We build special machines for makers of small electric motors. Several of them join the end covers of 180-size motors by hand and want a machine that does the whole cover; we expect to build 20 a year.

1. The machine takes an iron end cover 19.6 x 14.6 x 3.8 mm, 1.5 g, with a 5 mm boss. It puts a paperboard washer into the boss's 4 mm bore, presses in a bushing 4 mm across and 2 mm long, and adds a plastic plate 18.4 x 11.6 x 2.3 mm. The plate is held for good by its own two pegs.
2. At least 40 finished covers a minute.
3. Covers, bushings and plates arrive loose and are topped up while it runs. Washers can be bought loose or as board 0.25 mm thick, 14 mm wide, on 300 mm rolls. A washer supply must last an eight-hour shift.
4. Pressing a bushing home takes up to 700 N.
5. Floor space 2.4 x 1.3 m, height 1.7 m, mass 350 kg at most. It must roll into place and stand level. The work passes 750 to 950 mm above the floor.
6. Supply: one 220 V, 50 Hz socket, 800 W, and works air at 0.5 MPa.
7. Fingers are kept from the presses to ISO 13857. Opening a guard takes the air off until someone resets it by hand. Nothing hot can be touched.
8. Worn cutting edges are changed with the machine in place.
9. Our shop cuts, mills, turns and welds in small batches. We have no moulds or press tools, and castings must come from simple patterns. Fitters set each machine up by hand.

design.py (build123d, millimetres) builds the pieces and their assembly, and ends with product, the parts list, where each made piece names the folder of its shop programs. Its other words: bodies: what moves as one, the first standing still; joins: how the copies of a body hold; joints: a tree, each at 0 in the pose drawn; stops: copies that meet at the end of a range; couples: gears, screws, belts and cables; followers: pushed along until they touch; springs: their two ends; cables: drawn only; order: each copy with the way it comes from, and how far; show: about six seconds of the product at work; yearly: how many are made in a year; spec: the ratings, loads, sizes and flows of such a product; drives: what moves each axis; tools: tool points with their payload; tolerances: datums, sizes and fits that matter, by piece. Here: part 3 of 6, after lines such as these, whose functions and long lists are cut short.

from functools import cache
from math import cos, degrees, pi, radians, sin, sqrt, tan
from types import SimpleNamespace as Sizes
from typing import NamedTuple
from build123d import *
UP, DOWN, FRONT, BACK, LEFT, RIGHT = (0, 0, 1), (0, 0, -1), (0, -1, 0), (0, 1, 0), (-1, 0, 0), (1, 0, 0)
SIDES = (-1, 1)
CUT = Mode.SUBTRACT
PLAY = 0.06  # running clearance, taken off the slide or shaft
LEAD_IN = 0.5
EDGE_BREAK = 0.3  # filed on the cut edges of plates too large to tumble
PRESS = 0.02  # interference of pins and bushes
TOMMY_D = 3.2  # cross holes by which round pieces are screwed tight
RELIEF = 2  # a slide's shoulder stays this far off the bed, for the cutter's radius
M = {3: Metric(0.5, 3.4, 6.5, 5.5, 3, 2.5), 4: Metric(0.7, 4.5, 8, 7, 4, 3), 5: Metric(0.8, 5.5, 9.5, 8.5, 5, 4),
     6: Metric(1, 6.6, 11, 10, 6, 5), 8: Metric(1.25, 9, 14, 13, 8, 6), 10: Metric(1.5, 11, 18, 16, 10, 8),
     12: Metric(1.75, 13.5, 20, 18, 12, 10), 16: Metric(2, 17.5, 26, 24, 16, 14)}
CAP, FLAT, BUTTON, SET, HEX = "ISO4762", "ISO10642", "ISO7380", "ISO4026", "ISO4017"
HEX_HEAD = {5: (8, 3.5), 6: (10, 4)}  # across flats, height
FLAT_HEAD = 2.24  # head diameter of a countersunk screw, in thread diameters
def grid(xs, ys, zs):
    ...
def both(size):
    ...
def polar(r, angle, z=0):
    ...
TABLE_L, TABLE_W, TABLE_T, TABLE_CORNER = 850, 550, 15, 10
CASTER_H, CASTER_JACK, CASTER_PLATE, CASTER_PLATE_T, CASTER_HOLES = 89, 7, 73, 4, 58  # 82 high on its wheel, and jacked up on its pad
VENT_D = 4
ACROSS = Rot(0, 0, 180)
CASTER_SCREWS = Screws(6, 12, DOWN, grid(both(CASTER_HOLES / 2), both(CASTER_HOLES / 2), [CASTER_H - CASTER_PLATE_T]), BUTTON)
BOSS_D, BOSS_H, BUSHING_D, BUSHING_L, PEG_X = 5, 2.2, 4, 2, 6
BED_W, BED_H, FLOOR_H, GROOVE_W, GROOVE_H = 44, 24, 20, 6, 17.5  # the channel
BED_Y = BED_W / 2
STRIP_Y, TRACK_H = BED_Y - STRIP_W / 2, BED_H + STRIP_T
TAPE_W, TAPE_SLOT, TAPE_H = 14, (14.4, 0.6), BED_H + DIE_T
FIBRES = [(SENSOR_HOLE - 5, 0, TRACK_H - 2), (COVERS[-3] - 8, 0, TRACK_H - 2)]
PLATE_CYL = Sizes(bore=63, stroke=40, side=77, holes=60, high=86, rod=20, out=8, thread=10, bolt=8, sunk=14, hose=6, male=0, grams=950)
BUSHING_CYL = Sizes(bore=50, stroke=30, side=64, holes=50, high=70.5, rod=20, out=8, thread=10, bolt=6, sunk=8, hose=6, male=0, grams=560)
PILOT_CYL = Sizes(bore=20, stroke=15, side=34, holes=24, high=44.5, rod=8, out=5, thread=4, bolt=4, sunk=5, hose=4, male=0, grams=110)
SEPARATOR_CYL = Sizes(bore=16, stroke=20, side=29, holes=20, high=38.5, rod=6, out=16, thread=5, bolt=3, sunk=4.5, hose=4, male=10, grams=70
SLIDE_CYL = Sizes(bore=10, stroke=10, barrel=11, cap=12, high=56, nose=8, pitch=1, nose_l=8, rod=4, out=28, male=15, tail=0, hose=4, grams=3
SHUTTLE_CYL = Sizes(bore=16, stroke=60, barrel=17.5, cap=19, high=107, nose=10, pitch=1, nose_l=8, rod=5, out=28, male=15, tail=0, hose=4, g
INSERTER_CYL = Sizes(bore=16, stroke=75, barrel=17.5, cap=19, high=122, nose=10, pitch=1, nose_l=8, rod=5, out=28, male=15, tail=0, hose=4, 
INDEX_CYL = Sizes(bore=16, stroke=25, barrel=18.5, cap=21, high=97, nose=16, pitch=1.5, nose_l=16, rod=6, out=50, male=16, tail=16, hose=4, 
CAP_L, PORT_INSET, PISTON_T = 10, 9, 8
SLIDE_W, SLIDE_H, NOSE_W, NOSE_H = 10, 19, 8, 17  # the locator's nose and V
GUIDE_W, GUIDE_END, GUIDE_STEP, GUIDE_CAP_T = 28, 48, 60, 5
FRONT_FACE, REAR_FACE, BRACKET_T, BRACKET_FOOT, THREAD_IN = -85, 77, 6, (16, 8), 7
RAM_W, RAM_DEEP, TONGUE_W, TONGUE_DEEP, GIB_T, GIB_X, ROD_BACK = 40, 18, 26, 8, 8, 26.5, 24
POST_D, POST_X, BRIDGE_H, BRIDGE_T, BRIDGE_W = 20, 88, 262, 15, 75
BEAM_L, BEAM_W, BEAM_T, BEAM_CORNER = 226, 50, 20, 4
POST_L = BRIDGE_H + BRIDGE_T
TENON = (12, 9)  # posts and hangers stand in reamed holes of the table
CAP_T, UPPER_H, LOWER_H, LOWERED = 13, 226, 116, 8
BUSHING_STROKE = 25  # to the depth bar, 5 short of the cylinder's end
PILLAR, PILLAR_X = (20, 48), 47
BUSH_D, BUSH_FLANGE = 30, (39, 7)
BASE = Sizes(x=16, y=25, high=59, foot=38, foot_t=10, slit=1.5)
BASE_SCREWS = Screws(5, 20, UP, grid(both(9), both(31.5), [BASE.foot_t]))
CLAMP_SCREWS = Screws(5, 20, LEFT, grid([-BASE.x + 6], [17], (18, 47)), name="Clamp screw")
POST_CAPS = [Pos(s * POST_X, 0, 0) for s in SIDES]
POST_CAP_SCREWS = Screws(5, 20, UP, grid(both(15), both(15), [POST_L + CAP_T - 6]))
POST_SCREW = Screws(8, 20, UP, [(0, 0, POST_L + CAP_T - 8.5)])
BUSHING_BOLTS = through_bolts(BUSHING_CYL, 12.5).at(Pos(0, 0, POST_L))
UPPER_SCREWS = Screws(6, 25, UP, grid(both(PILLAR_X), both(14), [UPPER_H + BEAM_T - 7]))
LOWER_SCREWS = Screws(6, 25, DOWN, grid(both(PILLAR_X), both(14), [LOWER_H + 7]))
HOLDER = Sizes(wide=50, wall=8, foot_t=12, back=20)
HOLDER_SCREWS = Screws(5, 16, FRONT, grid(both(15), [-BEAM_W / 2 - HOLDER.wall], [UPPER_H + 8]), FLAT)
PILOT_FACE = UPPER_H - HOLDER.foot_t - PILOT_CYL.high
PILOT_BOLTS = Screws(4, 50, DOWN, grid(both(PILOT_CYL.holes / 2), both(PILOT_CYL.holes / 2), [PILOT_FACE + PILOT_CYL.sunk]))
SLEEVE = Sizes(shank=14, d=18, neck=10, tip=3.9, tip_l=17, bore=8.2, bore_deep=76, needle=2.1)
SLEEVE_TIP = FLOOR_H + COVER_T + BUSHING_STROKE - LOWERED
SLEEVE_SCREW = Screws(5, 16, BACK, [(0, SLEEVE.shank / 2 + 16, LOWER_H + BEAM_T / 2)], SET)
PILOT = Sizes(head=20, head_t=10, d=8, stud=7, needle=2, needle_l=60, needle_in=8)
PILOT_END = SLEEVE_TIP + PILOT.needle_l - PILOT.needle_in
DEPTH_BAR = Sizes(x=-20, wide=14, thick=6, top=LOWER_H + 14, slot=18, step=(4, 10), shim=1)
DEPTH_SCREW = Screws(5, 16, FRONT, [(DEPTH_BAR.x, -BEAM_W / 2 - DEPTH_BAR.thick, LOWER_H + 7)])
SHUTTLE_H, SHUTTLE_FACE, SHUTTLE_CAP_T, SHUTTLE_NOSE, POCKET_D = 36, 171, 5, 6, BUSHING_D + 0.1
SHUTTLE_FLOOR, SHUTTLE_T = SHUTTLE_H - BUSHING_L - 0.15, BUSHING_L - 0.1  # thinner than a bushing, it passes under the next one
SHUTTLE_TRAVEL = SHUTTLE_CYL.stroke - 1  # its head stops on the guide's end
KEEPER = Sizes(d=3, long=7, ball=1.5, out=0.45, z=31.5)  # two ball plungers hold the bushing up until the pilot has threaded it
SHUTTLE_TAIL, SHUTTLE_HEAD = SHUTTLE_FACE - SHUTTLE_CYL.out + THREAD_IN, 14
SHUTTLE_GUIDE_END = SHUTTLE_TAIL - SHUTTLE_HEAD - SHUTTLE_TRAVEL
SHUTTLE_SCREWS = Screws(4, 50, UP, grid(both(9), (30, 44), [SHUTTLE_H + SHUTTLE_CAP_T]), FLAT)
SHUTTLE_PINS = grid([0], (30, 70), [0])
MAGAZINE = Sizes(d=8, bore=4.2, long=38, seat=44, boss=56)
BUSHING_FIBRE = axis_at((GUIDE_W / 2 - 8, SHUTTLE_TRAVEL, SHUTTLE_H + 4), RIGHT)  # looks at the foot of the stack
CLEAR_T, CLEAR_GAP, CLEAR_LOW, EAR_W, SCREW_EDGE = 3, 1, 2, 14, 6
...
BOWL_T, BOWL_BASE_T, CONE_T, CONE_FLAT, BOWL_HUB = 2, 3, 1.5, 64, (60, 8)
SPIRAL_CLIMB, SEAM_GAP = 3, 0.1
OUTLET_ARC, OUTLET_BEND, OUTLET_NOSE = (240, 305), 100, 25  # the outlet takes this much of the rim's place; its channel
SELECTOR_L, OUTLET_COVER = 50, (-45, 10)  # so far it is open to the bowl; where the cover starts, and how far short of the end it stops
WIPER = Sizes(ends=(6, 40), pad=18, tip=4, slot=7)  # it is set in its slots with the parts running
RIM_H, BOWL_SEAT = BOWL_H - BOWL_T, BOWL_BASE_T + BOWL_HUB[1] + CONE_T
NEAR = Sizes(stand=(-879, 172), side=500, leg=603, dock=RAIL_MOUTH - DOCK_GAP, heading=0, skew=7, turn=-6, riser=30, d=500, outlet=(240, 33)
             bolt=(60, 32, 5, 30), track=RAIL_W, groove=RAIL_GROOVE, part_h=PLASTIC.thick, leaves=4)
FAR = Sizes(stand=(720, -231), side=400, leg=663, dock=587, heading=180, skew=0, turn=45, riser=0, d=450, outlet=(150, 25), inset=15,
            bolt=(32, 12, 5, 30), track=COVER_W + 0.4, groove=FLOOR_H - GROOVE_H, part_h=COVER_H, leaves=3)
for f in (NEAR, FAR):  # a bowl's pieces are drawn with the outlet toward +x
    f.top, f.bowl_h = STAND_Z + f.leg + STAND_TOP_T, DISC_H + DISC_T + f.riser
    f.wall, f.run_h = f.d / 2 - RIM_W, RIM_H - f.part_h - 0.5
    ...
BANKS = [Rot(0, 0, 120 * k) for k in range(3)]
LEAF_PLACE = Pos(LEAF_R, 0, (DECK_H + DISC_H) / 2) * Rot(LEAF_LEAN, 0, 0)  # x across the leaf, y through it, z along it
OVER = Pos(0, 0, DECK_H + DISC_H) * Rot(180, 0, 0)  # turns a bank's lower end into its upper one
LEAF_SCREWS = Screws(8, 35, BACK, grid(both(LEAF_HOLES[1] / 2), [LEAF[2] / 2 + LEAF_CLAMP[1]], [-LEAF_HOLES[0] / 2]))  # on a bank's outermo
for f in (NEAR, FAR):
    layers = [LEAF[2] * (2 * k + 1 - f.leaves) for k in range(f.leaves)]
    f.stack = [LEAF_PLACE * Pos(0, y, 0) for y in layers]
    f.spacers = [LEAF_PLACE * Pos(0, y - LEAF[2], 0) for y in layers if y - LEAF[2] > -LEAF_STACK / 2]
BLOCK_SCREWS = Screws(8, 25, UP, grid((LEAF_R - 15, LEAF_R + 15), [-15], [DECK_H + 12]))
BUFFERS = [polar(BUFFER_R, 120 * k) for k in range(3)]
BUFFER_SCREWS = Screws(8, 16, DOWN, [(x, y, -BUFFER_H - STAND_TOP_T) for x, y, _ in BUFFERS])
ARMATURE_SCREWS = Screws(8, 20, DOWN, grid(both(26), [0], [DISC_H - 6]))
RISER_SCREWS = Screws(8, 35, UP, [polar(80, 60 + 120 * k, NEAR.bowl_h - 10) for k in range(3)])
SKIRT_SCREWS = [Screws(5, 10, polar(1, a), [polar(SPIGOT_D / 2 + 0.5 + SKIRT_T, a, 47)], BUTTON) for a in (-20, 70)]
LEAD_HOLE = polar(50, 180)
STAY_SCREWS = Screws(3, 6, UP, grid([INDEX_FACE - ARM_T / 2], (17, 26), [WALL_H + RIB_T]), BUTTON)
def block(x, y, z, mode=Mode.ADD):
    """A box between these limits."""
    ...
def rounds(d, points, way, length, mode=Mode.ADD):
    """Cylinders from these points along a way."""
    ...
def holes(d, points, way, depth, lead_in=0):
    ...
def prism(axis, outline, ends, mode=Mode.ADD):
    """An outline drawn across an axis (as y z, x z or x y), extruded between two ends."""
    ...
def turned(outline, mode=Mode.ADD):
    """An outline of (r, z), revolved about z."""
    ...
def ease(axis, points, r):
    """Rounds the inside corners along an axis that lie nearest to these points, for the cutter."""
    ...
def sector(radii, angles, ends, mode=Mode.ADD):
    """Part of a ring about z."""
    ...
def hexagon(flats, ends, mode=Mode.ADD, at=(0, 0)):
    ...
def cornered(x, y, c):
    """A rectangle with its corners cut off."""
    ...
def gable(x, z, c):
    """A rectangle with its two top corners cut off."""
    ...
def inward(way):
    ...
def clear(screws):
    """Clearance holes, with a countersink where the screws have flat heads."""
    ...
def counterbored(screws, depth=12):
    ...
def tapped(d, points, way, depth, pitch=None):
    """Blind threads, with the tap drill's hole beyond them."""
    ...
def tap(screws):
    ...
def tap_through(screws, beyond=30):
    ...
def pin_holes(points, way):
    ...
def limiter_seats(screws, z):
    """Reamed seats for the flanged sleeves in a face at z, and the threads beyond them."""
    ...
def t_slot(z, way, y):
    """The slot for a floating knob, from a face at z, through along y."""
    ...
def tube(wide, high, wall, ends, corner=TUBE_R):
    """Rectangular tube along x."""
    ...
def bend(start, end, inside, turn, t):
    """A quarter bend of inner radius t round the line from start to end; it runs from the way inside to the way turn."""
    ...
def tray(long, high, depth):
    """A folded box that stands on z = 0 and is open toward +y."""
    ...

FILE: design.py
# ================================================================ bushing press
def make_post_base():
    b = BASE
    with BuildPart() as base:
        block(both(b.x), both(b.y), (0, b.high))
        block(both(b.x), both(b.foot), (0, b.foot_t))
        holes(POST_D, [(0, 0, b.high)], DOWN, b.high, LEAD_IN)
        block(both(b.slit / 2), (0, b.foot), (0, b.high), CUT)
        clear(BASE_SCREWS)
        counterbored(CLAMP_SCREWS._replace(length=-CLAMP_SCREWS.points[0][0] - 1))
        tap_through(CLAMP_SCREWS)
    return base.part


def tenoned(d, shoulder, end):
    """A ground shaft between two heights, with a tenon beyond its shoulder."""
    way = 1 if end > shoulder else -1
    r, tip, lead = (TENON[0] - PLAY / 3) / 2, shoulder - way * TENON[1], way * LEAD_IN
    turned([(0, tip), (r - LEAD_IN, tip), (r, tip + lead), (r, shoulder), (d / 2, shoulder), (d / 2, end - lead), (d / 2 - LEAD_IN, end), (0, end)])


def make_guide_post():
    with BuildPart() as post:
        tenoned(POST_D, 0, POST_L)  # h6, a sliding fit in the bridge's H7 bores
        tap(POST_SCREW)
    return post.part


def make_bridge():
    x, y, c, wide = BEAM_L / 2, BEAM_W / 2, BEAM_CORNER, BRIDGE_W / 2
    quarter = [(x, y - c), (x - c, y), (68, y), (60, wide)]
    half = quarter + [(-u, v) for u, v in reversed(quarter)]
    with BuildPart() as bridge:
        prism("z", half + [(-u, -v) for u, v in half], (BRIDGE_H, POST_L))
        holes(POST_D, grid(both(POST_X), [0], [BRIDGE_H]), UP, BRIDGE_T, LEAD_IN)
        holes(BUSHING_CYL.rod + 4, [(0, 0, POST_L)], DOWN, BRIDGE_T)
        tap_through(BUSHING_BOLTS)
        tap_through(POST_CAP_SCREWS.at(*POST_CAPS))
        tap(PANE_SCREWS)
    return bridge.part


def make_post_cap():
    with BuildPart() as cap:
        prism("z", cornered(both(BEAM_W / 2), both(BEAM_W / 2), BEAM_CORNER), (POST_L, POST_L + CAP_T))
        counterbored(POST_CAP_SCREWS)
        counterbored(POST_SCREW)
    return cap.part


def beam(low):
    prism("z", cornered(both(BEAM_L / 2), both(BEAM_W / 2), BEAM_CORNER), (low, low + BEAM_T))
    holes(BUSH_D - 2 * PRESS, grid(both(POST_X), [0], [low + BEAM_T]), DOWN, BEAM_T, LEAD_IN)


def make_upper_beam():
    with BuildPart() as part:
        beam(UPPER_H)
        t_slot(UPPER_H + BEAM_T, -1, both(BEAM_W / 2))
        counterbored(UPPER_SCREWS)
        tap(HOLDER_SCREWS)
    return part.part


def make_lower_beam():
    with BuildPart() as part:
        beam(LOWER_H)
        holes(SLEEVE.shank, [(0, 0, LOWER_H)], UP, BEAM_T, LEAD_IN)
        holes(4, grid(both(15), [0], [LOWER_H]), UP, BEAM_T)  # M4, unused
        counterbored(LOWER_SCREWS)
        holes(SLEEVE_SCREW.d, [(0, 0, LOWER_H + BEAM_T / 2)], BACK, BEAM_W / 2)
        tap(DEPTH_SCREW)
    return part.part


def make_pillar():
    with BuildPart() as pillar:
        block(both(PILLAR[0] / 2), both(PILLAR[1] / 2), (LOWER_H + BEAM_T, UPPER_H))
        for screws in (UPPER_SCREWS, LOWER_SCREWS):
            tap(screws.at(Pos(-PILLAR_X, 0, 0)))
    return pillar.part


def make_pilot_holder():
    """Carries the pilot's cylinder and closes the T-slot."""
    h, y, low, top = HOLDER, -BEAM_W / 2, UPPER_H - HOLDER.foot_t, UPPER_H + BEAM_T - 1
    with BuildPart() as holder:
        prism("x", [(y - h.wall, low), (h.back, low), (h.back, UPPER_H), (y, UPPER_H), (y, top), (y - h.wall, top)], both(h.wide / 2))
        clear(HOLDER_SCREWS)
        tap_through(PILOT_BOLTS)
    return holder.part


def make_bushing_punch():
    s, top, tip = SLEEVE, LOWER_H + BEAM_T, SLEEVE_TIP
    shank, neck, floor = (s.shank - PLAY / 2) / 2, tip + s.tip_l, top - s.bore_deep
    with BuildPart() as punch:
        turned([(s.needle / 2, tip), (s.tip / 2, tip), (s.tip / 2, neck), (s.neck / 2, neck), (s.d / 2 - 2, neck + 6), (s.d / 2 - 2, neck + 14),
                (s.d / 2, neck + 16), (s.d / 2, LOWER_H),
                (shank, LOWER_H), (shank, top - LEAD_IN), (shank - LEAD_IN, top), (s.bore / 2 + LEAD_IN, top), (s.bore / 2, top - LEAD_IN),
                (s.bore / 2, floor),
                (s.needle / 2, floor - (s.bore - s.needle) / 2 * tan(radians(20)))])
    return punch.part


def make_pilot_rod():
    k, top, r = PILOT, PILOT_FACE - PILOT_CYL.out, PILOT_CYL.thread / 2
    with BuildPart() as rod:
        turned([(0, top + k.stud), (r - LEAD_IN, top + k.stud), (r, top + k.stud - LEAD_IN), (r, top + 1.5), (r - 0.55, top + 1.5), (r - 0.55, top),
                (k.head / 2 - 1, top), (k.head / 2, top - 1),
                (k.head / 2, top - k.head_t), (k.d / 2, top - k.head_t), (k.d / 2, PILOT_END + LEAD_IN), (k.d / 2 - LEAD_IN, PILOT_END),
                (0, PILOT_END)])
        holes(k.needle + 0.05, [(0, 0, PILOT_END)], UP, k.needle_in + 2, LEAD_IN)
        holes(TOMMY_D, [(0, -k.head / 2, top - k.head_t / 2)], BACK, k.head)
    return rod.part


def make_depth_bar():
    """Lands on the track when the bushing is home. Its step bears under the beam through a shim, which sets the depth."""
    b, y = DEPTH_BAR, -BEAM_W / 2
    with BuildPart() as bar:
        block((b.x - b.wide / 2, b.x + b.wide / 2), (y - b.thick, y), (TRACK_H + BUSHING_STROKE - LOWERED, b.top))
        block((b.x - b.wide / 2, b.x + b.wide / 2), (y, y + b.step[0]), (LOWER_H - b.shim - b.step[1], LOWER_H - b.shim))
        with BuildSketch(Plane.XZ.offset(-y)) as slot:
            with Locations((b.x, DEPTH_SCREW.points[0][2] + b.shim - b.slot / 2)):
                SlotCenterToCenter(b.slot, M[DEPTH_SCREW.d].clear, rotation=90)
        extrude(slot.sketch, amount=b.thick, mode=CUT)
    return bar.part


def make_depth_shim():
    b, y = DEPTH_BAR, -BEAM_W / 2
    with BuildPart() as shim:
        block((b.x - b.wide / 2, b.x + b.wide / 2), (y, y + b.step[0]), (LOWER_H - b.shim, LOWER_H))
    return shim.part


def make_shuttle_guide():
    with BuildPart() as guide:
        prism("x", [(BED_Y, 0), (SHUTTLE_GUIDE_END, 0), (SHUTTLE_GUIDE_END, SHUTTLE_H), (-SHUTTLE_NOSE, SHUTTLE_H), (-SHUTTLE_NOSE, TRACK_H + 0.2),
                    (BED_Y, TRACK_H + 0.2)], both(GUIDE_W / 2))
        block(both(SLIDE_W / 2), (-SHUTTLE_NOSE, SHUTTLE_GUIDE_END), (SHUTTLE_FLOOR, SHUTTLE_H), CUT)
        holes(POCKET_D, [(0, 0, SHUTTLE_FLOOR)], DOWN, 6, 0.3)
        for s in SIDES:
            holes(KEEPER.d, [(s * GUIDE_W / 2, 0, KEEPER.z)], (-s, 0, 0), GUIDE_W / 2)
        pin_holes(SHUTTLE_PINS, UP)
        holes(M[SHUTTLE_SCREWS.d].clear, SHUTTLE_SCREWS.points, DOWN, SHUTTLE_SCREWS.length)
    return guide.part


def make_shuttle_cap():
    y, m = SHUTTLE_TRAVEL, MAGAZINE
    with BuildPart() as cap:
        block(both(GUIDE_W / 2), (14, SHUTTLE_GUIDE_END), (SHUTTLE_H, SHUTTLE_H + SHUTTLE_CAP_T))
        block(both(GUIDE_W / 2), (y - 9, SHUTTLE_GUIDE_END), (SHUTTLE_H, m.boss))
        holes(m.d + 0.1, [(0, y, m.boss)], DOWN, m.boss - m.seat, LEAD_IN)
        holes(m.bore, [(0, y, m.boss)], DOWN, m.boss - SHUTTLE_H)
        holes(4, [(GUIDE_W / 2, y, BUSHING_FIBRE.position.Z)], LEFT, GUIDE_W)  # open behind, so that the fibre sees no wall
        clear(SHUTTLE_SCREWS)
    return cap.part


def make_shuttle(stock=0):
    y, x, top = SHUTTLE_TRAVEL, both((SLIDE_W - PLAY) / 2 + stock), SHUTTLE_FLOOR + SHUTTLE_T + stock
    with BuildPart() as shuttle:
        block(x, (y - SHUTTLE_NOSE, SHUTTLE_TAIL), (SHUTTLE_FLOOR + PLAY / 2 - stock, top))
        block(x, (SHUTTLE_TAIL - SHUTTLE_HEAD, SHUTTLE_TAIL), (SHUTTLE_H - SLIDE_W / 2, SHUTTLE_H + SLIDE_W / 2))
        holes(POCKET_D, [(0, y, top)], DOWN, 5, 0.4 + stock)
        tapped(SHUTTLE_CYL.rod, [(0, SHUTTLE_TAIL, SHUTTLE_H)], FRONT, THREAD_IN + 1.6)
    return shuttle.part


# ================================================================ press guards
def notch(notches, y):
    for start, end, high in notches:
        block((start, end), y, (0, high), CUT)


def make_press_guard(p):
    """Closes round the ram's nose and the punches, from the anvil to the head plate. Its ears are screwed to the gibs."""
    t, x, gib, z = CLEAR_T, PRESS_GUARD_X, p.face + GIB_T, (p.anvil + CLEAR_GAP, p.top - CLEAR_GAP)
    with BuildPart() as guard:
        block(both(x - t), (p.back - t, p.back), z)
        for s, (_, _, middle) in zip(SIDES, p.guard.screws.points):
            wall = (s * x, s * (x + t))
            bend(*grid([s * (x - t)], [p.back - 2 * t], z), BACK, (s, 0, 0), t)
            block(wall, (gib + CLEAR_GAP, p.back - 2 * t), z)
            for low, high in [(middle - EAR_W / 2, middle + EAR_W / 2), *p.guard.aprons]:
                block(wall, (gib, gib + 2 * t), (low - t, high + t), CUT)
                bend(*grid([s * (x + 2 * t)], [gib + 2 * t], (low, high)), (-s, 0, 0), FRONT, t)
                block((s * (x + 2 * t), s * (GIB_X + SCREW_EDGE)), (gib, gib + t), (low, high))
        clear(p.guard.screws)
        holes(M[GUARD_MAGNET.stud].clear, [p.guard.magnet.position], LEFT, t)
    return guard.part


def make_press_shield(p):
    """Hangs on the column's back, and closes the way between the legs to the ram."""
    t, x, z = CLEAR_T, p.shield.x, (p.shield.low, p.leg_h - CLEAR_GAP)
    with BuildPart() as shield:
        block(both(x - t), (p.front - t, p.front), (z[0], p.leg_h + 2 * SCREW_EDGE))
        for s in SIDES:
            bend(*grid([s * (x - t)], [p.front + t], z), FRONT, (s, 0, 0), t)
            block((s * x, s * (x + t)), (p.front + t, p.shield.end - CLEAR_GAP), z)
        notch(p.shield.notches, (p.front - t, p.front + 2 * t))
        clear(p.shield.screws)
    return shield.part


def make_gantry_pane():
    with BuildPart() as pane:
        block(both(PANE.x), PANE.y, (CLEAR_LOW, POST_L))
        block(both(PANE.step), PANE.y, (BRIDGE_H - CLEAR_GAP, POST_L), CUT)
        notch([PANE.doorway, *PANE.notches], PANE.y)
        with BuildSketch(Plane.XZ.offset(-PANE.y[1])), Locations(*PANE.slots):  # for the pilot cylinder's hoses and lead
            SlotOverall(PANE.slot_l, PANE.slot, rotation=90)
        extrude(amount=PANE.y[1] - PANE.y[0], mode=CUT)
        holes(INSERT[1], [place.position for place in INSERTS], BACK, INSERT[2])
        clear(PANE_SCREWS)
    return pane.part


def make_gantry_shell():
    """Its lips lie on the bridge, and its brims are screwed to the pane."""
    t, x, y, pane, z = CLEAR_T, SHELL.x, SHELL.y, PANE.y[0], (CLEAR_LOW, POST_L - CLEAR_T)
    with BuildPart() as shell:
        block(both(x - t), (y - t, y), z)
        for s in SIDES:
            lip = (s * SHELL.lip, s * (x - 2 * t))
            bend(*grid([s * (x - t)], [y + t], z), FRONT, (s, 0, 0), t)
            block((s * x, s * (x + t)), (y + t, pane - 2 * t), z)
            bend(*grid([s * (x + 2 * t)], [pane - 2 * t], z), (-s, 0, 0), BACK, t)
            block((s * (x + 2 * t), s * PANE.x), (pane - t, pane), z)
            bend(*grid(lip, [y + t], [z[1]]), FRONT, UP, t)
            block(lip, (y + t, -BEAM_W / 2 - CLEAR_GAP), (POST_L, POST_L + t))
            for start, end, high in SHELL.end_notches[s]:
                block((s * x, s * PANE.x), (start, end), (0, high), CUT)
        notch(SHELL.notches, (y - t, y))
        clear(SHELL_SCREWS)
    return shell.part


def make_gantry_hatch():
    """Covers the doorway to the punch; its ear holds the magnet over a switch in the table."""
    t, y, magnet = CLEAR_T, PANE.y[1], HATCH.magnet.position
    with BuildPart() as hatch:
        block(HATCH.x, (y, y + t), HATCH.z)
        notch(HATCH.notches, (y, y + t))
        bend(*grid(HATCH.ear, [y + 2 * t], [magnet.Z + 2 * t]), FRONT, DOWN, t)
        block(HATCH.ear, (y + 2 * t, magnet.Y + SCREW_EDGE), (magnet.Z, magnet.Z + t))
        holes(M[GUARD_MAGNET.stud].clear, [magnet], UP, t)
        clear(HATCH_SCREWS)
    return hatch.part


# ================================================================ riveter
def make_hanger():
    with BuildPart() as hanger:
        tenoned(HANGER_D, -TABLE_T, SHELF_TOP)
        for screws in (HANGER_TOP_SCREWS, HANGER_LOW_SCREWS):
            tap(screws.at(Pos(-HANGER_X, 0, 0)))
    return hanger.part


def make_riveter_shelf():
    with BuildPart() as shelf:
        prism("z", cornered(both(SHELF[0] / 2), both(SHELF[1] / 2), 5), (SHELF_TOP - SHELF[2], SHELF_TOP))
        holes(PLATE_CYL.rod + 4, [(0, 0, SHELF_TOP)], DOWN, SHELF[2])
        clear(HANGER_LOW_SCREWS)
        tap_through(RIVETER_BOLTS)
        holes(JUNCTION.way[1], [(JUNCTION.way[0], JUNCTION.middle, SHELF_TOP)], DOWN, SHELF[2], 1)
        for end in (Pos(), ACROSS):
            tap(GUARD_SCREWS.at(end))
    return shelf.part


def make_guard(side):
    """The two halves close all round the heater and the lift beam; the cables leave through the shelf."""
    t, x, y = GUARD_T, SHELF[0] / 2, side * (GUARD_Y - 2 * GUARD_T)
    with BuildPart() as guard:
        block(both(x - t), (side * (GUARD_Y - t), side * GUARD_Y), (SHELF_TOP, GUARD_TOP))
        for s, end in zip(SIDES, (Pos(), ACROSS)):
            bend((s * (x - t), y, SHELF_TOP), (s * (x - t), y, GUARD_TOP), (s, 0, 0), (0, side, 0), t)
            prism("x", [(side * 0.5, SHELF_TOP - SHELF[2]), (y - side * t, SHELF_TOP - SHELF[2]), (y - side * t, SHELF_TOP), (y, SHELF_TOP),
                        (y, GUARD_TOP), (side * 0.5, GUARD_TOP)], (s * x, s * (x + t)))
            clear(GUARD_SCREWS.at(end))
    return guard.part


def make_front_guard():
    return make_guard(-1)


def make_rear_guard():
    return make_guard(1)


def make_lift_beam():
    with BuildPart() as lift:
        block(both(LIFT[0] / 2), both(LIFT[1] / 2), (LIFT_H, LIFT_H + LIFT[2]))
        t_slot(LIFT_H, 1, both(LIFT[1] / 2))
        holes(LIFT_BUSH_D - 2 * PRESS, grid(both(HANGER_X), [0], [LIFT_H + LIFT[2]]), DOWN, LIFT[2], LEAD_IN)
        limiter_seats(INSULATOR_SCREWS, LIFT_H + LIFT[2])
        tap(RIVETER_STOPS)
        tap(JUNCTION_SCREWS)
    return lift.part


def make_insulator():
    with BuildPart() as insulator:
        prism("z", cornered(both(INSULATOR[0] / 2), both(INSULATOR[1] / 2), 6), (HEATER_H - INSULATOR[2], HEATER_H))
        for screws in (INSULATOR_SCREWS, HEATER_SCREWS):
            seats = [(x, y, LIMITER.z) for x, y, _ in screws.points]
            holes(LIMITER.d, seats, inward(screws.way), INSULATOR[2])
            holes(LIMITER.flange + 0.5, seats, screws.way, INSULATOR[2])
    return insulator.part


def make_heater_block():
    with BuildPart() as heater:
        block(both(HEATER[0] / 2), both(HEATER[1] / 2), (HEATER_H, HEATER_H + HEATER[2]))
        block(both(STEM[0] / 2), both(STEM[1] / 2), (HEATER_H, STEM_TOP))
        holes(CARTRIDGE_D, [(HEATER[0] / 2, 0, CARTRIDGE_H)], LEFT, HEATER[0])
        holes(CARTRIDGE_SCREW.d, CARTRIDGE_SCREW.points, BACK, HEATER[1] / 2)
        holes(4, [(0, STEM[1] / 2, PROBE_H)], FRONT, STEM[1])
        holes(TIP_SHANK[0], grid(both(PEG_X), [0], [STEM_TOP]), DOWN, TIP_IN, LEAD_IN)
        limiter_seats(HEATER_SCREWS, HEATER_H)
        tap(HEATER_EARTH)
    return heater.part


def make_rivet_tip():
    """Its cup forms a peg into a head; its shank bears on the floor of its hole."""
    r, (shank, long) = TIP_D / 2, ((TIP_SHANK[0] + PRESS) / 2, TIP_SHANK[1])
    with BuildPart() as tip:
        turned([(0, 0), (shank - LEAD_IN, 0), (shank, LEAD_IN), (shank, long), (r, long), (r, TIP_L),
                (TIP_CUP.d / 2, TIP_L), (0, TIP_L - TIP_CUP.deep)])
    return tip.part


# ================================================================ index unit
def make_index_wall():
    (x0, x1), foot = WALL_X, WALL_FOOT
    with BuildPart() as wall:
        prism("y", [(x0, 0), (x1, 0), (x1, WALL_H), (x0 + WALL_CORNER, WALL_H), (x0, WALL_H - WALL_CORNER)], (WALL_Y, WALL_Y + WALL_T))
        block(foot.x, (WALL_Y - foot.wide, WALL_Y), (0, foot.high))
        holes(WINDOW_D, [(SEPARATOR_X, WALL_Y, SEPARATOR_H)], BACK, WALL_T)
        for screws in (GUIDE_RAIL_SCREWS, SEPARATOR_BOLTS, WALL_SCREWS):
            tap_through(screws)
        clear(STOP_BLOCK_SCREWS)
        tap(ARM_SCREWS)
    return wall.part


def make_cylinder_arm():
    back, front = WALL_Y + WALL_T, ARM_FRONT
    with BuildPart() as arm:
        block((WALL_X[1], INDEX_FACE), (WALL_Y, back), (ARM_LOW, WALL_H))
        prism("x", [(back, ARM_LOW), (back, WALL_H), (front + 8, WALL_H), (front, WALL_H - 8), (front, ARM_LOW + 8), (front + 8, ARM_LOW)],
              (INDEX_FACE - ARM_T, INDEX_FACE))
        holes(INDEX_CYL.nose, [INDEX.position], LEFT, ARM_T)  # M16 x 1.5, the nose of an ISO 6432 cylinder
        clear(ARM_SCREWS)
        tap(STAY_SCREWS)
    return arm.part

def make_carriage():
    """A sloped plate on the runner block, with an arm out to the pad of the leading pawl."""
    c, (x0, x1), (low, top) = CARRIAGE, PAWL_HOLDER.x, PAWL_HOLDER.z
    with BuildPart() as carriage:
        prism("y", [(c.toe, low), (x1, low), (x1, top), (c.crown[1], top), c.crown[1:], c.crown[::2]], c.y)
        block((x0 - PAWL_SPAN, x1 - PAWL_SPAN), c.y, (low, top))
        block((x0 - PAWL_SPAN, x1), (c.y[1] - c.arm[0], c.y[1]), (top - c.arm[1], top))
        fillet(carriage.edges().filter_by(Axis.Y).filter_by_position(Axis.Z, top - c.arm[1] - 1, top - c.arm[1] + 1), 5.5)
        block((BLOCK_X - 12, x1), (c.y[1], c.back), (RAIL_H - 15, RAIL_H + 15))
        block((x1 - c.boss[0], x1), (c.y[1], INDEX_Y + c.boss[1] / 2), (RAIL_H, top))
        ease(Axis.Y, [(c.crown[0] - 1, c.y[1] - 1, top), (c.crown[1], c.y[0] + 1, top), (x1 - c.boss[0], c.y[1] + 1, RAIL_H + 15)], 3.5)
        tapped(INDEX_CYL.rod, [(x1, INDEX_Y, INDEX_H)], LEFT, 13)
        counterbored(CARRIAGE_SCREWS)
        tap_through(PAWL_HOLDER_SCREWS.at(PAWLS["leading pawl"]))
        tap(PAWL_HOLDER_SCREWS)
        tap(STOP_DOG_SCREWS)
    return carriage.part


def make_stop_dog():
    """Hooks over the carriage's crown, and meets the stop screw."""
    d = STOP_DOG
    with BuildPart() as dog:
        block(d.x, d.y, d.z)
        block(d.x, (CARRIAGE.y[0], d.y[1]), (d.z[0], CARRIAGE.crown[2]), CUT)
        counterbored(STOP_DOG_SCREWS)
    return dog.part


def by_pivot(y, arm=0, lean=0):
    """A point so far above a pawl's pivot, leaning back by an angle."""
    return (PAWL_PIVOT[0] + arm * sin(radians(lean)), y, PAWL_PIVOT[1] + arm * cos(radians(lean)))


PAWL_STOP_PIN = by_pivot(PAWL_HOLDER.y[0], PAWL_STOP.arm, PAWL_STOP.lean + PAWL_LIFT / 2)


def make_pawl_holder():
    h, (x, z) = PAWL_HOLDER, PAWL_PIVOT
    with BuildPart() as holder:
        ear = x - PAWL_HUB / 2
        prism("y", [(h.x[0], h.z[0]), (h.x[1], h.z[0]), (h.x[1], h.z[1]), (h.x[0], h.z[1]), (h.x[0], 2 * z - h.z[0]), (ear, z + 3), (ear, z - 3)], h.y)
        ease(Axis.Y, [(h.x[0], h.y[0], 2 * z - h.z[0])], 6)
        block((h.x[1] - h.lip[0], h.x[1]), (h.y[0] - h.lip[1], h.y[0]), (PAWL_TOP - h.lip[2], PAWL_TOP))
        holes(PAWL_THREAD[0], [by_pivot(h.y[0])], BACK, 20)
        holes(PAWL_STOP.pin - PRESS, [PAWL_STOP_PIN], BACK, 20)
        counterbored(PAWL_HOLDER_SCREWS)
        tap_through(SPRING_SCREW, h.lip[0])
    return holder.part


def make_feed_pawl():
    """Pushes the inside of a cover's rim, and rides over the next one on the way back."""
    (x, z), (px, pz), (t0, t1), y = PAWL_TIP, PAWL_PIVOT, PAWL_TAIL, both(PAWL_T / 2 - 0.1)
    with BuildPart() as pawl:
        prism("y", [(x, z), (x + 1.5, z), (px + 3, pz - PAWL_HUB / 2), (t1, pz + 3), (t1, PAWL_TOP), (t0, PAWL_TOP), (t0, pz + PAWL_HUB / 2),
                    (x, z + 4)], y)
        holes(PAWL_PIN_D, [by_pivot(y[0])], BACK, PAWL_T, LEAD_IN)
        holes(PAWL_STOP.hole, [by_pivot(y[0], PAWL_STOP.arm, PAWL_STOP.lean)], BACK, PAWL_T)
        holes(SPRING.seat, [(t1, 0, SPRING.h)], LEFT, SPRING.sunk)
    return pawl.part


def make_pawl_spring():
    with BuildPart() as spring:
        rounds(SPRING.outer, [(0, 0, 0)], UP, SPRING.fitted)
        holes(SPRING.outer - 2 * SPRING.wire, [(0, 0, 0)], UP, SPRING.fitted)
    return spring.part


def make_stop_block():
    """Reaches from the wall under the carriage's arm, with a post for the stop screw and a shelf for the cover sensor."""
    b, x = STOP_BLOCK, WALL_X[0]
    with BuildPart() as stop:
        block((x, x + b.long), (b.post[0], WALL_Y), (b.low, b.web))
        block((x, x + b.long), b.post, (b.low, b.high))
        block((FIBRES[1][0] - 5, x + b.long), (-5, b.post[1]), (b.low, b.shelf))
        ease(Axis.X, [(x, b.post[1], b.web), (x + b.long, b.post[0], b.shelf)], 3)
        tap_through(STOP_SCREW)
        tap(STOP_BLOCK_SCREWS)
        holes(4, [FIBRES[1]], UP, 20)
    return stop.part


def make_separator_blade():
    x, w, head = SEPARATOR_X, (BLADE_W - PLAY) / 2, BED_Y + SEPARATOR_CYL.stroke + RELIEF
    with BuildPart() as blade:
        prism("z", [(x - w, head), (x - w, BLADE_TIP), (x - w + 0.6, BLADE_TIP), (x + w, BLADE_TIP + 8), (x + w, head)],
              (FLOOR_H + PLAY / 2, BED_H - PLAY / 2))
        block((x - BLADE_HEAD / 2, x + BLADE_HEAD / 2), (head, BLADE_END), (SEPARATOR_H - BLADE_HEAD / 2, SEPARATOR_H + BLADE_HEAD / 2))
        tapped(SEPARATOR_CYL.thread, [(x, BLADE_END, SEPARATOR_H)], FRONT, 8.4)
    return blade.part


# ================================================================ paper tape
def make_tape_guide():
    with BuildPart() as guide:
        block(both(TAPE_GUIDE[0] / 2), both(TAPE_GUIDE[1] / 2), (0, TAPE_H))
        block(both(TAPE_SLOT[0] / 2), both(TAPE_GUIDE[1] / 2), (TAPE_H - TAPE_SLOT[1], TAPE_H), CUT)
        holes(M[TAPE_SCREWS.d].clear, TAPE_SCREWS.points, DOWN, TAPE_SCREWS.length)
    return guide.part


def make_tape_cap():
    with BuildPart() as cap:
        block(both(TAPE_GUIDE[0] / 2 + 1.5), both(TAPE_GUIDE[1] / 2), (TAPE_H, TAPE_H + TAPE_CAP_T))
        clear(TAPE_SCREWS)
    return cap.part


def make_roller_base():
    with BuildPart() as base:
        block(*ROLLER_BASE[:2], (0, ROLLER_BASE[2]))
        clear(CHEEK_FOOT_SCREWS)
        clear(ROLLER_BASE_SCREWS)
    return base.part


def roller_cheek(x, pin_hole):
    prism("x", gable((ROLLER_Y - CHEEK_W / 2, ROLLER_Y + CHEEK_W / 2), (ROLLER_BASE[2], CHEEK_TOP), 3), x)
    holes(pin_hole, [(x[0], ROLLER_Y, PINCH_H)], RIGHT, x[1] - x[0])
    tap(CHEEK_FOOT_SCREWS)


def make_motor_cheek():
    with BuildPart() as cheek:
        roller_cheek(MOTOR_CHEEK, PINCH_PIN_D + PRESS)
        holes(NEMA17.pilot + 0.1, [(MOTOR_CHEEK[0], ROLLER_Y, ROLLER_H)], RIGHT, 20, LEAD_IN)  # NEMA 17 face
        counterbored(MOTOR_SCREWS)
    return cheek.part


def make_bearing_cheek():
    with BuildPart() as cheek:
        roller_cheek(BEARING_CHEEK, PINCH_PIN_D - PRESS)
        holes(BEARING_625[1] - BEARING_PRESS, [(BEARING_CHEEK[0], ROLLER_Y, ROLLER_H)], RIGHT, BEARING_625[2], LEAD_IN)  # N7 seat of a 625 bearing
        holes(13, [(BEARING_CHEEK[0], ROLLER_Y, ROLLER_H)], RIGHT, 20)
    return cheek.part


def make_tape_roller(stock=0):
    """Knurled; along z, which lies along the motor's shaft."""
    r, w, seat, stub = ROLLER_D / 2, ROLLER_W / 2, BEARING_CHEEK[0], STUB_D / 2 + stock
    end = seat + BEARING_625[2] + 1
    with BuildPart() as roller:
        turned([(0, -w), (r - LEAD_IN, -w), (r, LEAD_IN - w), (r, w - LEAD_IN), (r - LEAD_IN, w), (4, w), (4, seat), (stub, seat),
                (stub, end - LEAD_IN), (stub - LEAD_IN, end), (0, end)])
        holes(NEMA17.shaft, [(0, 0, -w)], UP, ROLLER_W + 0.5, LEAD_IN)
        holes(ROLLER_SCREW.d, [(0, 0, 0)], RIGHT, r)
    return roller.part


def make_reel_arm():
    with BuildPart() as arm:
        block(*REEL_ARM[:2], (0, REEL_ARM[2]))
        counterbored(REEL_ARM_SCREWS)
        tap(UPRIGHT_SCREWS)
    return arm.part


def make_reel_upright():
    x = REEL_ARM[0][1]
    with BuildPart() as upright:
        prism("x", gable((REEL_Y - UPRIGHT[1] / 2, REEL_Y + UPRIGHT[1] / 2), (0, UPRIGHT[2]), 2), (x, x + UPRIGHT[0]))
        clear(UPRIGHT_SCREWS)
        clear(AXLE_SCREW)
    return upright.part


def make_reel_axle():
    back, r, shoulder = REEL_ARM[0][1] + UPRIGHT[0], (AXLE_D - PLAY) / 2, HUB_L / 2 - LEAD_IN
    stud, end = AXLE_THREAD[0] / 2, shoulder + AXLE_THREAD[1]
    with BuildPart() as axle:
        turned([(0, back), (AXLE_FLANGE / 2, back), (AXLE_FLANGE / 2, -HUB_L / 2), (r, -HUB_L / 2), (r, shoulder - LEAD_IN), (r - LEAD_IN, shoulder),
                (stud - 1.1, shoulder),
                (stud - 1.1, shoulder + 2.5), (stud, shoulder + 2.5), (stud, end - 1), (stud - 1, end), (0, end)])
        tapped(AXLE_SCREW.d, [(0, 0, back)], UP, 12)
    return axle.part


def make_reel_hub():
    bore, end, face = AXLE_D / 2, HUB_L / 2, REEL_GAP / 2
    half = [(bore, end - LEAD_IN), (bore + LEAD_IN, end), (HUB_SPIGOT / 2, end), (HUB_SPIGOT / 2, face), (HUB_D / 2, face)]
    with BuildPart() as hub:
        turned(half + [(r, -z) for r, z in reversed(half)])
        for screws in DISC_SCREWS.values():
            tap_through(screws)
    return hub.part


def make_reel_disc():
    with BuildPart() as disc:
        rounds(REEL_D, [(0, 0, REEL_GAP / 2)], UP, REEL_T)
        holes(HUB_SPIGOT + 0.3, [(0, 0, REEL_GAP / 2)], UP, REEL_T)
        clear(DISC_SCREWS[1])
        chamfer(disc.edges().filter_by(GeomType.CIRCLE).group_by(SortBy.RADIUS)[-1], EDGE_BREAK)
    return disc.part


# ================================================================ control post and box
def make_mast():
    with BuildPart() as mast:
        rounds(MAST_D, [(0, 0, 0)], UP, MAST_L)
        holes(MAST_D - 2 * MAST_WALL, [(0, 0, 0)], UP, MAST_L)
    return mast.part


def make_mast_flange():
    with BuildPart() as flange:
        rounds(MAST_FLANGE[0], [(0, 0, 0)], UP, MAST_FLANGE[1])
        holes(MAST_D + 0.3, [(0, 0, 0)], UP, MAST_FLANGE[1])
        counterbored(MAST_SCREWS)
    return flange.part


BOX_VENTS = grid((-68, -56, 56, 68), [-5], [0])  # air outlets in the floor


def make_box():
    t, y0 = BOX_T, BOX_Y[0]
    with BuildPart() as box:
        tray(BOX_L, BOX_H, BOX_Y)
        holes(FAN_OPENING, [(0, y0, BOX_H / 2)], BACK, t)
        holes(M[FAN_SCREWS.d].clear, FAN_SCREWS.points, BACK, GRILLE_T + t)
        holes(BUTTON_D + 0.3, [(0, 0, BOX_H)], DOWN, t)
        holes(MAST_D - 2 * MAST_WALL, [(0, 0, 0)], UP, t)
        clear(BOX_SCREWS)
        with BuildSketch() as vents:
            with Locations(*BOX_VENTS):
                SlotOverall(70, 6, rotation=90)
        extrude(vents.sketch, amount=t, mode=CUT)
    return box.part


def make_box_bar():
    with BuildPart() as bar:
        block(both(BOX_BAR / 2), (BOX_Y[1] - BOX_BAR, BOX_Y[1]), (10, BOX_H - 10))
        tap_through(DOOR_SCREWS.at(Pos(-BAR_X, 0, 0)))
    return bar.part


def make_door(pocket=True, broken=True):
    y = (BOX_Y[1], BOX_Y[1] + DOOR_T)
    with BuildPart() as door:
        block(both(BOX_L / 2 + DOOR_OVER), y, (-DOOR_OVER, BOX_H + DOOR_OVER))
        if broken:
            chamfer(door.edges().filter_by(Plane.XZ), EDGE_BREAK)
        block(both(SCREEN_CUT[0] / 2), y, (SCREEN_H - SCREEN_CUT[1] / 2, SCREEN_H + SCREEN_CUT[1] / 2), CUT)
        holes(BUTTON_D + 0.3, grid(BUTTON_X, [y[0]], [BUTTON_H]), BACK, DOOR_T)  # IEC 60947 22 mm holes
        clear(DOOR_SCREWS)
        if pocket:
            with BuildSketch(Plane.XZ.offset(DOOR_SKIN - y[1])), Locations((0, BOX_H / 2)):
                RectangleRounded(*DOOR_POCKET)
            extrude(amount=DOOR_T, mode=CUT)
    return door.part


# ================================================================ bowl feeders
def make_stand_leg(f):
    with BuildPart() as leg:
        tube(STAND_TUBE, STAND_TUBE, STAND_WALL, (0, f.leg))
        holes(VENT_D, [(f.leg - 50, 0, STAND_TUBE / 2)], DOWN, STAND_WALL)
    return leg.part


def make_stand_rail(f):
    with BuildPart() as rail:
        tube(STAND_TUBE, STAND_TUBE, STAND_WALL, both(f.side / 2 - STAND_TUBE))
        holes(VENT_D, [(0, 0, -STAND_TUBE / 2)], UP, STAND_WALL)  # for the weld's gas
    return rail.part


def make_stand_top(f):
    drive = Pos(-f.stand[0], -f.stand[1], -f.top) * f.drive
    with BuildPart() as top:
        prism("z", cornered(both(f.side / 2 - 2), both(f.side / 2 - 2), STAND_CORNER), (-STAND_TOP_T, 0))
        chamfer(top.edges().filter_by(Plane.XY), EDGE_BREAK)
        clear(BUFFER_SCREWS.at(drive))
        holes(16, [(drive * Pos(LEAD_HOLE)).position], DOWN, 40)  # M16 x 1.5, for the lead's gland
    return top.part


def make_drive_base():
    with BuildPart() as base:
        turned([(0, 0), (DRIVE_D / 2, 0), (DRIVE_D / 2, DRIVE_T), (SPIGOT_D / 2, DRIVE_T), (SPIGOT_D / 2, DECK_H), (0, DECK_H)])
        tap(BLOCK_SCREWS.at(*BANKS))
        tapped(8, grid([0], both(STUD_Y), [DECK_H]), DOWN, 17)
        tapped(8, BUFFERS, UP, 15)
        holes(12, [LEAD_HOLE], UP, DECK_H)
        for screws in SKIRT_SCREWS:
            tap(screws)
    return base.part


def make_spring_block():
    lean = tan(radians(LEAF_LEAN))
    top = (LEAF_PLACE * Pos(0, -LEAF_STACK / 2, (LEAF_CLAMP[0] - LEAF_HOLES[0]) / 2)).position
    toe, heel = top.Y + (top.Z - DECK_H) * lean, BLOCK_SCREWS.points[0][1] + 9
    with BuildPart() as part:
        prism("x", [(toe, DECK_H), (top.Y, top.Z), (heel, top.Z), (heel, DECK_H + 12), (toe - BLOCK_L - 4, DECK_H + 12), (toe - BLOCK_L - 4, DECK_H)],
              (LEAF_R - LEAF[1] / 2, LEAF_R + LEAF[1] / 2))
        clear(BLOCK_SCREWS)
        tap(LEAF_SCREWS.at(FAR.stack[-1]))
    return part.part


def make_leaf_spring():
    with BuildPart() as leaf:
        block(both(LEAF[1] / 2), both(LEAF[2] / 2), both(LEAF[0] / 2))
        holes(M[LEAF_SCREWS.d].clear, grid(both(LEAF_HOLES[1] / 2), [-LEAF[2] / 2], both(LEAF_HOLES[0] / 2)), BACK, LEAF[2])
        holes(LEAF[1] - LEAF_WAIST, grid(both(LEAF[1] / 2), [-LEAF[2] / 2], [0]), BACK, LEAF[2])
    return leaf.part


def make_leaf_spacer():
    """Keeps the leaves of a bank from rubbing on each other."""
    z = -LEAF_HOLES[0] / 2
    with BuildPart() as spacer:
        block(both(LEAF[1] / 2), both(LEAF[2] / 2), (z - LEAF_CLAMP[0] / 2, z + LEAF_CLAMP[0] / 2))
        holes(M[LEAF_SCREWS.d].clear, grid(both(LEAF_HOLES[1] / 2), [-LEAF[2] / 2], [z]), BACK, LEAF[2])
    return spacer.part


def make_spring_clamp():
    z = -LEAF_HOLES[0] / 2
    with BuildPart() as clamp:
        block(both(LEAF[1] / 2), (LEAF[2] / 2, LEAF[2] / 2 + LEAF_CLAMP[1]), (z - LEAF_CLAMP[0] / 2, z + LEAF_CLAMP[0] / 2))
        holes(M[LEAF_SCREWS.d].clear, grid(both(LEAF_HOLES[1] / 2), [0], [z]), BACK, 20)
    return clamp.part


def make_top_disc(recess=True):
    with BuildPart() as disc:
        rounds(DISC_D, [(0, 0, DISC_H)], UP, DISC_T)
        if recess:
            holes(DISC_RECESS[0], [(0, 0, DISC_H + DISC_T)], DOWN, DISC_RECESS[1])
        holes(12, [(0, 0, DISC_H)], UP, DISC_T)
        for screws in (BLOCK_SCREWS.at(*[bank * OVER for bank in BANKS]), ARMATURE_SCREWS, RISER_SCREWS):
            tap_through(screws)
    return disc.part


def make_bowl_riser(milled=True):
    with BuildPart() as riser:
        rounds(RISER_D, [(0, 0, DISC_H + DISC_T)], UP, NEAR.riser)
        holes(12, [(0, 0, DISC_H + DISC_T)], UP, NEAR.riser)
        if milled:
            holes(RISER_RECESS[0], [(0, 0, NEAR.bowl_h)], DOWN, RISER_RECESS[1])
            counterbored(RISER_SCREWS)
    return riser.part


SKIRT_R = SPIGOT_D / 2 + 0.5


def make_drive_cover(f):
    high = f.bowl_h - SKIRT_GAP - DRIVE_T
    with BuildPart() as cover:
        rounds(2 * (SKIRT_R + SKIRT_T), [(0, 0, DRIVE_T)], UP, high)
        holes(2 * SKIRT_R, [(0, 0, DRIVE_T)], UP, high)
        for screws in SKIRT_SCREWS:
            clear(screws)
    return cover.part


def make_bowl_base(f):
    """The spiral's toe lies in its notch, flush with the floor."""
    toe = OUTLET_ARC[0] - f.spiral_arc
    with BuildPart() as base:
        rounds(2 * f.wall, [(0, 0, 0)], UP, BOWL_BASE_T)
        sector((f.wall - f.track - 2 * SEAM_GAP, f.d / 2), (toe - 0.05, toe + 360 * (BOWL_T + SEAM_GAP) / f.lead), (0, BOWL_BASE_T), CUT)
        holes(M[12].clear, [(0, 0, 0)], UP, BOWL_BASE_T)
    return base.part


def make_bowl_hub():
    """Carries the centre bolt's load from the cone to the base."""
    with BuildPart() as hub:
        rounds(BOWL_HUB[0], [(0, 0, BOWL_BASE_T)], UP, BOWL_HUB[1])
        holes(M[12].clear, [(0, 0, BOWL_BASE_T)], UP, BOWL_HUB[1])
    return hub.part


def make_bowl_cone(f):
    """Drawn as it is spun, with its hollow side up."""
    under = [(M[12].clear / 2, 0), (CONE_FLAT / 2, 0), (f.cone_r, BOWL_HUB[1])]
    with BuildPart() as cone:
        turned([*[(r, z - CONE_T) for r, z in under], *under[::-1]])
    return cone.part


def make_bowl_hoop(r):
    """The wall inside the rim or the skirt outside it, notched for the outlet."""
    with BuildPart() as hoop:
        rounds(2 * (r + BOWL_T), [(0, 0, 0)], UP, RIM_H)
        holes(2 * r, [(0, 0, 0)], UP, RIM_H)
        chamfer(hoop.edges().filter_by(GeomType.CIRCLE), EDGE_BREAK)
        sector((r - BOWL_T, r + 2 * BOWL_T), OUTLET_ARC, (BOWL_H - OUTLET_T, RIM_H), CUT)
    return hoop.part


def make_bowl_wall(f):
    return make_bowl_hoop(f.wall)


def make_bowl_skirt(f):
    return make_bowl_hoop(f.d / 2 - BOWL_T)


def make_bowl_rim(f):
    with BuildPart() as rim:
        sector((f.wall, f.d / 2), (OUTLET_ARC[1], OUTLET_ARC[0] + 360), (RIM_H, BOWL_H))
        chamfer(rim.edges().filter_by(GeomType.CIRCLE), EDGE_BREAK)
    return rim.part


def spiral_toe(f):
    """The middle of the spiral's lower end: z up the track, x toward the bowl's middle."""
    angle = OUTLET_ARC[0] - f.spiral_arc
    return Plane(polar(f.track_r - SEAM_GAP, angle, BOWL_BASE_T - BOWL_T / 2), x_dir=polar(-1, angle), z_dir=polar(1, angle + 90, tan(radians(SPIRAL_CLIMB))))


def make_bowl_spiral(f):
    """Flat bar, wound on edge."""
    toe = spiral_toe(f)
    with BuildPart() as spiral:
        with BuildLine(mode=Mode.PRIVATE) as climb:
            Helix(f.lead, f.run_h - BOWL_BASE_T, f.track_r - SEAM_GAP, center=(0, 0, toe.origin.Z))
        with BuildSketch(toe):
            Rectangle(f.track, BOWL_T)
        sweep(path=climb.line.rotate(Axis.Z, OUTLET_ARC[0] - f.spiral_arc), is_frenet=True)
        sector((f.cone_r, f.d / 2), OUTLET_ARC, (0, BOWL_H), CUT)
    return spiral.part


def outlet_plan(f, ends):
    """The outlet seen from above: its share of the rim, the selector's shelf inside that, and the tangent bar."""
    r, wide, half = f.d / 2, f.outlet[1], f.track / 2
    shelf = [tuple((f.selector * Pos(x, y, 0)).position)[:2] for x, y in ((0, -half - 5), (0, half), (SELECTOR_L - 10, half), (SELECTOR_L, half + 4))]
    heel = polar(f.wall, 285)[:2]
    sector((f.wall, r), OUTLET_ARC, ends)
    prism("z", [polar(f.wall + 10, 265)[:2], polar(f.wall + 10, 285)[:2], heel, *shelf[::-1]], ends)
    prism("z", [(0, -r), *[(f.tip.X + (y - f.tip.Y) * tan(radians(f.skew)), y) for y in (-r, wide - r)], (3 * RIM_W, wide - r)], ends)
    ease(Axis.Z, [shelf[2], heel], 12)
    ease(Axis.Z, [(sqrt(r**2 - (r - wide) ** 2), wide - r)], 3)


def make_bowl_outlet(f):
    start, nose = f.selector.position, f.nose.position
    knee = (start.X + (start.Y - nose.Y) * tan(radians(OUTLET_ARC[0])), nose.Y)
    way = [(f.selector * Pos(-1, 0, 0)).position, knee, *[nose] * bool(f.skew), (f.nose * Pos(OUTLET_NOSE + 1, 0, 0)).position]
    with BuildPart() as outlet:
        outlet_plan(f, (BOWL_H - OUTLET_T, RIM_H))
        for wide, low in ((f.track, f.run_h), (GROOVE_W, f.run_h - f.groove)):
            with BuildSketch(Plane.XY.offset(low)):
                with BuildLine():
                    FilletPolyline(*way, radius=OUTLET_BEND)
                    offset(amount=wide / 2)
                make_face()
            extrude(amount=OUTLET_T, dir=UP, mode=CUT)
        with Locations(f.selector):
            block((0, SELECTOR_L), (0, f.track), (f.run_h, RIM_H), CUT)
        tap(f.cover_screws)
        tap(f.wiper_screws.at(f.selector))
    return outlet.part


def make_outlet_cover(f):
    """Keeps the sorted parts from riding up on each other."""
    with BuildPart() as cover:
        outlet_plan(f, (RIM_H, BOWL_H))
        block((OUTLET_COVER[0], f.outlet[0] - OUTLET_COVER[1]), (-f.d, 0), (RIM_H, BOWL_H), Mode.INTERSECT)
        clear(f.cover_screws)
    return cover.part


def make_bowl_wiper(f):
    """Its edge slants across the selector, from the outer wall to the bowl."""
    (x0, x1), half = WIPER.ends, f.track / 2
    with BuildPart() as wiper:
        prism("z", [(x0, -half - WIPER.pad), (x1, -half - WIPER.pad), (x1, half + 1), (x1 - WIPER.tip, half + 1), (x0, -half - 2)], (RIM_H, BOWL_H))
        with BuildSketch(Plane.XY.offset(RIM_H)), Locations(*[point[:2] for point in f.wiper_screws.points]):
            SlotOverall(WIPER.slot, M[f.wiper_screws.d].clear, rotation=90)
        extrude(amount=BOWL_T, mode=CUT)
    return wiper.part


def make_centre_bolt(f, socket=True):
    head, key, deep, long = f.bolt
    with BuildPart() as bolt:
        turned([(0, -long), (5, -long), (6, 1 - long), (6, -3), (4.7, -3), (4.7, 0), (head / 2, 0), (head / 2, BOLT_HEAD_T), (0, BOLT_HEAD_T)])
        if socket:
            hexagon(key + SOCKET_PLAY, (BOLT_HEAD_T - deep, BOLT_HEAD_T), CUT)
            fillet(bolt.edges().filter_by(Axis.Z).filter_by(lambda e: abs(e.length - deep) < 0.01 and e.center().Z > 0), SOCKET_R)
    return bolt.part

# ================================================================ bought parts
@cache
def make_screw(kind, d, length):
    size, r, c = M[d], d / 2, min(0.12 * d, 0.6)
    shank = [(0, -length), (r - c, -length), (r, c - length)]
    if kind == HEX:
        with BuildPart() as bolt:
            turned([*shank, (r, 0), (0, 0)])
            hexagon(HEX_HEAD[d][0], (0, HEX_HEAD[d][1]))
        return bolt.part
    head, top, key = {CAP: ([(r, 0), (size.head / 2, 0), (size.head / 2, 0.9 * d), (size.head / 2 - 0.1 * d, d), (0, d)], d, size.key),
                      FLAT: ([(r, -0.62 * d), (FLAT_HEAD * r, 0), (0, 0)], 0, 0.62 * d),
                      BUTTON: ([(r, 0), (0.95 * d, 0), (0.95 * d, 0.08 * d), (0.86 * d, 0.22 * d), (0.39 * d, 0.55 * d), (0, 0.55 * d)], 0.55 * d,
                               0.62 * d),
                      SET: ([(r, 0), (0, 0)], 0, 0.5 * d)}[kind]
    with BuildPart() as screw:
        turned(shank + head)
        hexagon(key, (top - (0.55 if kind == CAP else 0.4) * d, top), CUT)
    return screw.part


@cache
def make_nut(d, flats, high):
    with BuildPart() as nut:
        hexagon(flats, (0, high))
        holes(d, [(0, 0, 0)], UP, high)
    return nut.part


@cache
def make_ring(bore, d, high):
    """A washer, bush, tube or bearing ring."""
    with BuildPart() as ring:
        rounds(d, [(0, 0, 0)], UP, high)
        holes(bore, [(0, 0, 0)], UP, high)
    return ring.part


@cache
def make_dowel(d, length):
    with BuildPart() as dowel:
        rounds(d, [(0, 0, 0)], UP, length)
        chamfer(dowel.edges().filter_by(GeomType.CIRCLE), 0.1 * d)
    return dowel.part


def make_stud(d, length):
    with BuildPart() as stud:
        rounds(d, [(0, 0, 0)], DOWN, length)
    return stud.part


def ports(c):
    """A cylinder's two push-in ports, which face -y."""
    if hasattr(c, "side"):
        return grid([0], [-c.side / 2 - c.side / 20], (PORT_INSET + c.hose / 2, c.high - PORT_INSET - c.hose / 2))
    return grid([0], [-c.cap / 2], (CAP_L / 2, c.high - CAP_L / 2))


def switch_lead(c):
    """Where the lead leaves a cylinder's reed switches, and which way."""
    if hasattr(c, "side"):
        return (c.side / 2, 0, c.high - 8), RIGHT
    return (0, c.barrel / 2 + 6, c.high / 2 + 11), UP


def piston_room(c):
    """Where the piston's underside lies with the rod in."""
    return c.high - (6 if hasattr(c, "side") else CAP_L) - (PISTON_T if c.bore > 16 else 4)


def bore_out(c, nose=0):
    top = piston_room(c)
    holes(c.bore, [(0, 0, top - c.stroke)], UP, c.stroke + (PISTON_T if c.bore > 16 else 4))
    holes(c.rod + 0.1, [(0, 0, -nose)], UP, top + nose)
    holes(c.hose, ports(c), BACK, 2.5)


def make_compact_cylinder(c):
    half, corners = c.side / 2, grid(both(c.holes / 2), both(c.holes / 2), [0])
    with BuildPart() as body:
        with BuildSketch():
            RectangleRounded(c.side, c.side, (c.side - c.holes) / 2)
            with Locations((0, -half)):
                Rectangle(c.side / 3.4, c.side / 10)
            with Locations((half, 0)):
                Rectangle(8, 4, mode=CUT)  # groove for the reed switches
            if c.bore > 20:
                with PolarLocations(half, 4), Locations((0, -c.side / 4.6), (0, c.side / 4.6)):
                    Circle(2.6, mode=CUT)
        extrude(amount=c.high)
        holes(M[c.bolt].clear, corners, UP, c.high)
        holes(M[c.bolt].bore - 0.5, corners, UP, c.sunk if c.bore == 20 else 4)
        holes(M[c.bolt].bore - 0.5, [(x, y, c.high) for x, y, _ in corners], DOWN, c.sunk)
        holes(2.2 * c.hose if c.bore > 20 else c.hose + 1, ports(c), BACK, 1)
        bore_out(c)
    return body.part


def make_round_cylinder(c):
    with BuildPart() as body:
        rounds(c.barrel, [(0, 0, 0)], UP, c.high)
        for z in (0, c.high - CAP_L):
            if c.tail:
                rounds(c.cap + 2, [(0, 0, z)], UP, CAP_L)
                block(both(c.cap), (-c.cap, -c.cap / 2), (z, z + CAP_L), CUT)
            else:
                prism("z", cornered(both(c.cap / 2), both(c.cap / 2), c.cap / 5), (z, z + CAP_L))
        rounds(c.nose, [(0, 0, 0)], DOWN, c.nose_l)
        if c.tail:
            rounds(c.nose, [(0, 0, c.high)], UP, c.tail)
        bore_out(c, c.nose_l)
    return body.part


def make_piston_rod(c):
    top, thread = piston_room(c), getattr(c, "thread", c.rod)
    with BuildPart() as rod:
        rounds(c.bore - 0.1, [(0, 0, top)], UP, PISTON_T if c.bore > 16 else 4)
        rounds(c.rod, [(0, 0, top)], DOWN, top + c.out - c.male)
        if c.male:
            rounds(thread, [(0, 0, -c.out)], UP, c.male)
        else:
            holes(thread, [(0, 0, -c.out)], UP, 1.5 * thread + 3)
    return rod.part


def make_reed_switches(c):
    with BuildPart() as switches:
        if hasattr(c, "side"):
            block((c.side / 2 - 4, c.side / 2), both(2), (4, c.high - 2))
        else:
            r, z = c.barrel / 2, c.high / 2
            rounds(c.barrel + 1, [(0, 0, z - 3)], UP, 6)
            block(both(4), (r, r + 8), (z - 11, z + 11))
            if c in (SLIDE_CYL, INSERTER_CYL):  # the inserter has a third switch, for where it rests on the plate
                block(both(4), (-r - 8, -r), (z - 11, z + 11))
            holes(c.barrel, [(0, 0, 0)], UP, c.high)
    return switches.part


def make_caster():
    """Levelling caster, standing on its pad; the wheel trails toward +x."""
    pad, wheel, under = (-5, 0), (37, 0, 27 + CASTER_JACK), CASTER_H - CASTER_PLATE_T
    with BuildPart() as caster:
        prism("z", cornered(both(CASTER_PLATE / 2), both(CASTER_PLATE / 2), 3), (under, CASTER_H))
        rounds(62, [(0, 0, under)], DOWN, 16)
        rounds(52, [(*pad, 0)], UP, 24)
        rounds(63, [(*pad, 22)], UP, 42)
        prism("y", [(x, z + CASTER_JACK) for x, z in ((-22, 22), (22, 22), (36, 16), (44, 26), (40, 48), (24, 64), (-22, 64))], both(19))
        rounds(50, [(wheel[0], -13, wheel[2])], BACK, 26)
        rounds(10, [(wheel[0], -21, wheel[2])], BACK, 42)
        holes(55, [(*pad, 34)], UP, 25)
        block((pad[0] - 40, pad[0] - 12), both(40), (38, 59), CUT)  # window over the thumb wheel
        rounds(16, [(*pad, 30)], UP, 40)
        with Locations((*pad, 39)), PolarLocations(13, 8):
            Box(26, 9, 6)
        clear(CASTER_SCREWS)
    return caster.part


def make_rubber_buffer():
    with BuildPart() as buffer:
        rounds(BUFFER_D, [(0, 0, 0)], DOWN, BUFFER_H)
        rounds(8, [(0, 0, 0)], UP, 12)
        holes(8, [(0, 0, -BUFFER_H)], UP, 11)
    return buffer.part


def make_magnet():
    with BuildPart() as magnet:
        block(both(20), both(STUD_Y + 9), (0, 6))
        block(both(ARMATURE[0] / 2 - 2), both(ARMATURE[1] / 2), (6, MAGNET_H))
        for s in SIDES:
            block((s * 13, s * 25), both(ARMATURE[1] / 2), (MAGNET_H - 6, MAGNET_H), CUT)
        prism("z", cornered(both(25), both(30), 6), (22, MAGNET_H - 6))
        holes(9, grid([0], both(STUD_Y), [0]), UP, 6)
    return magnet.part
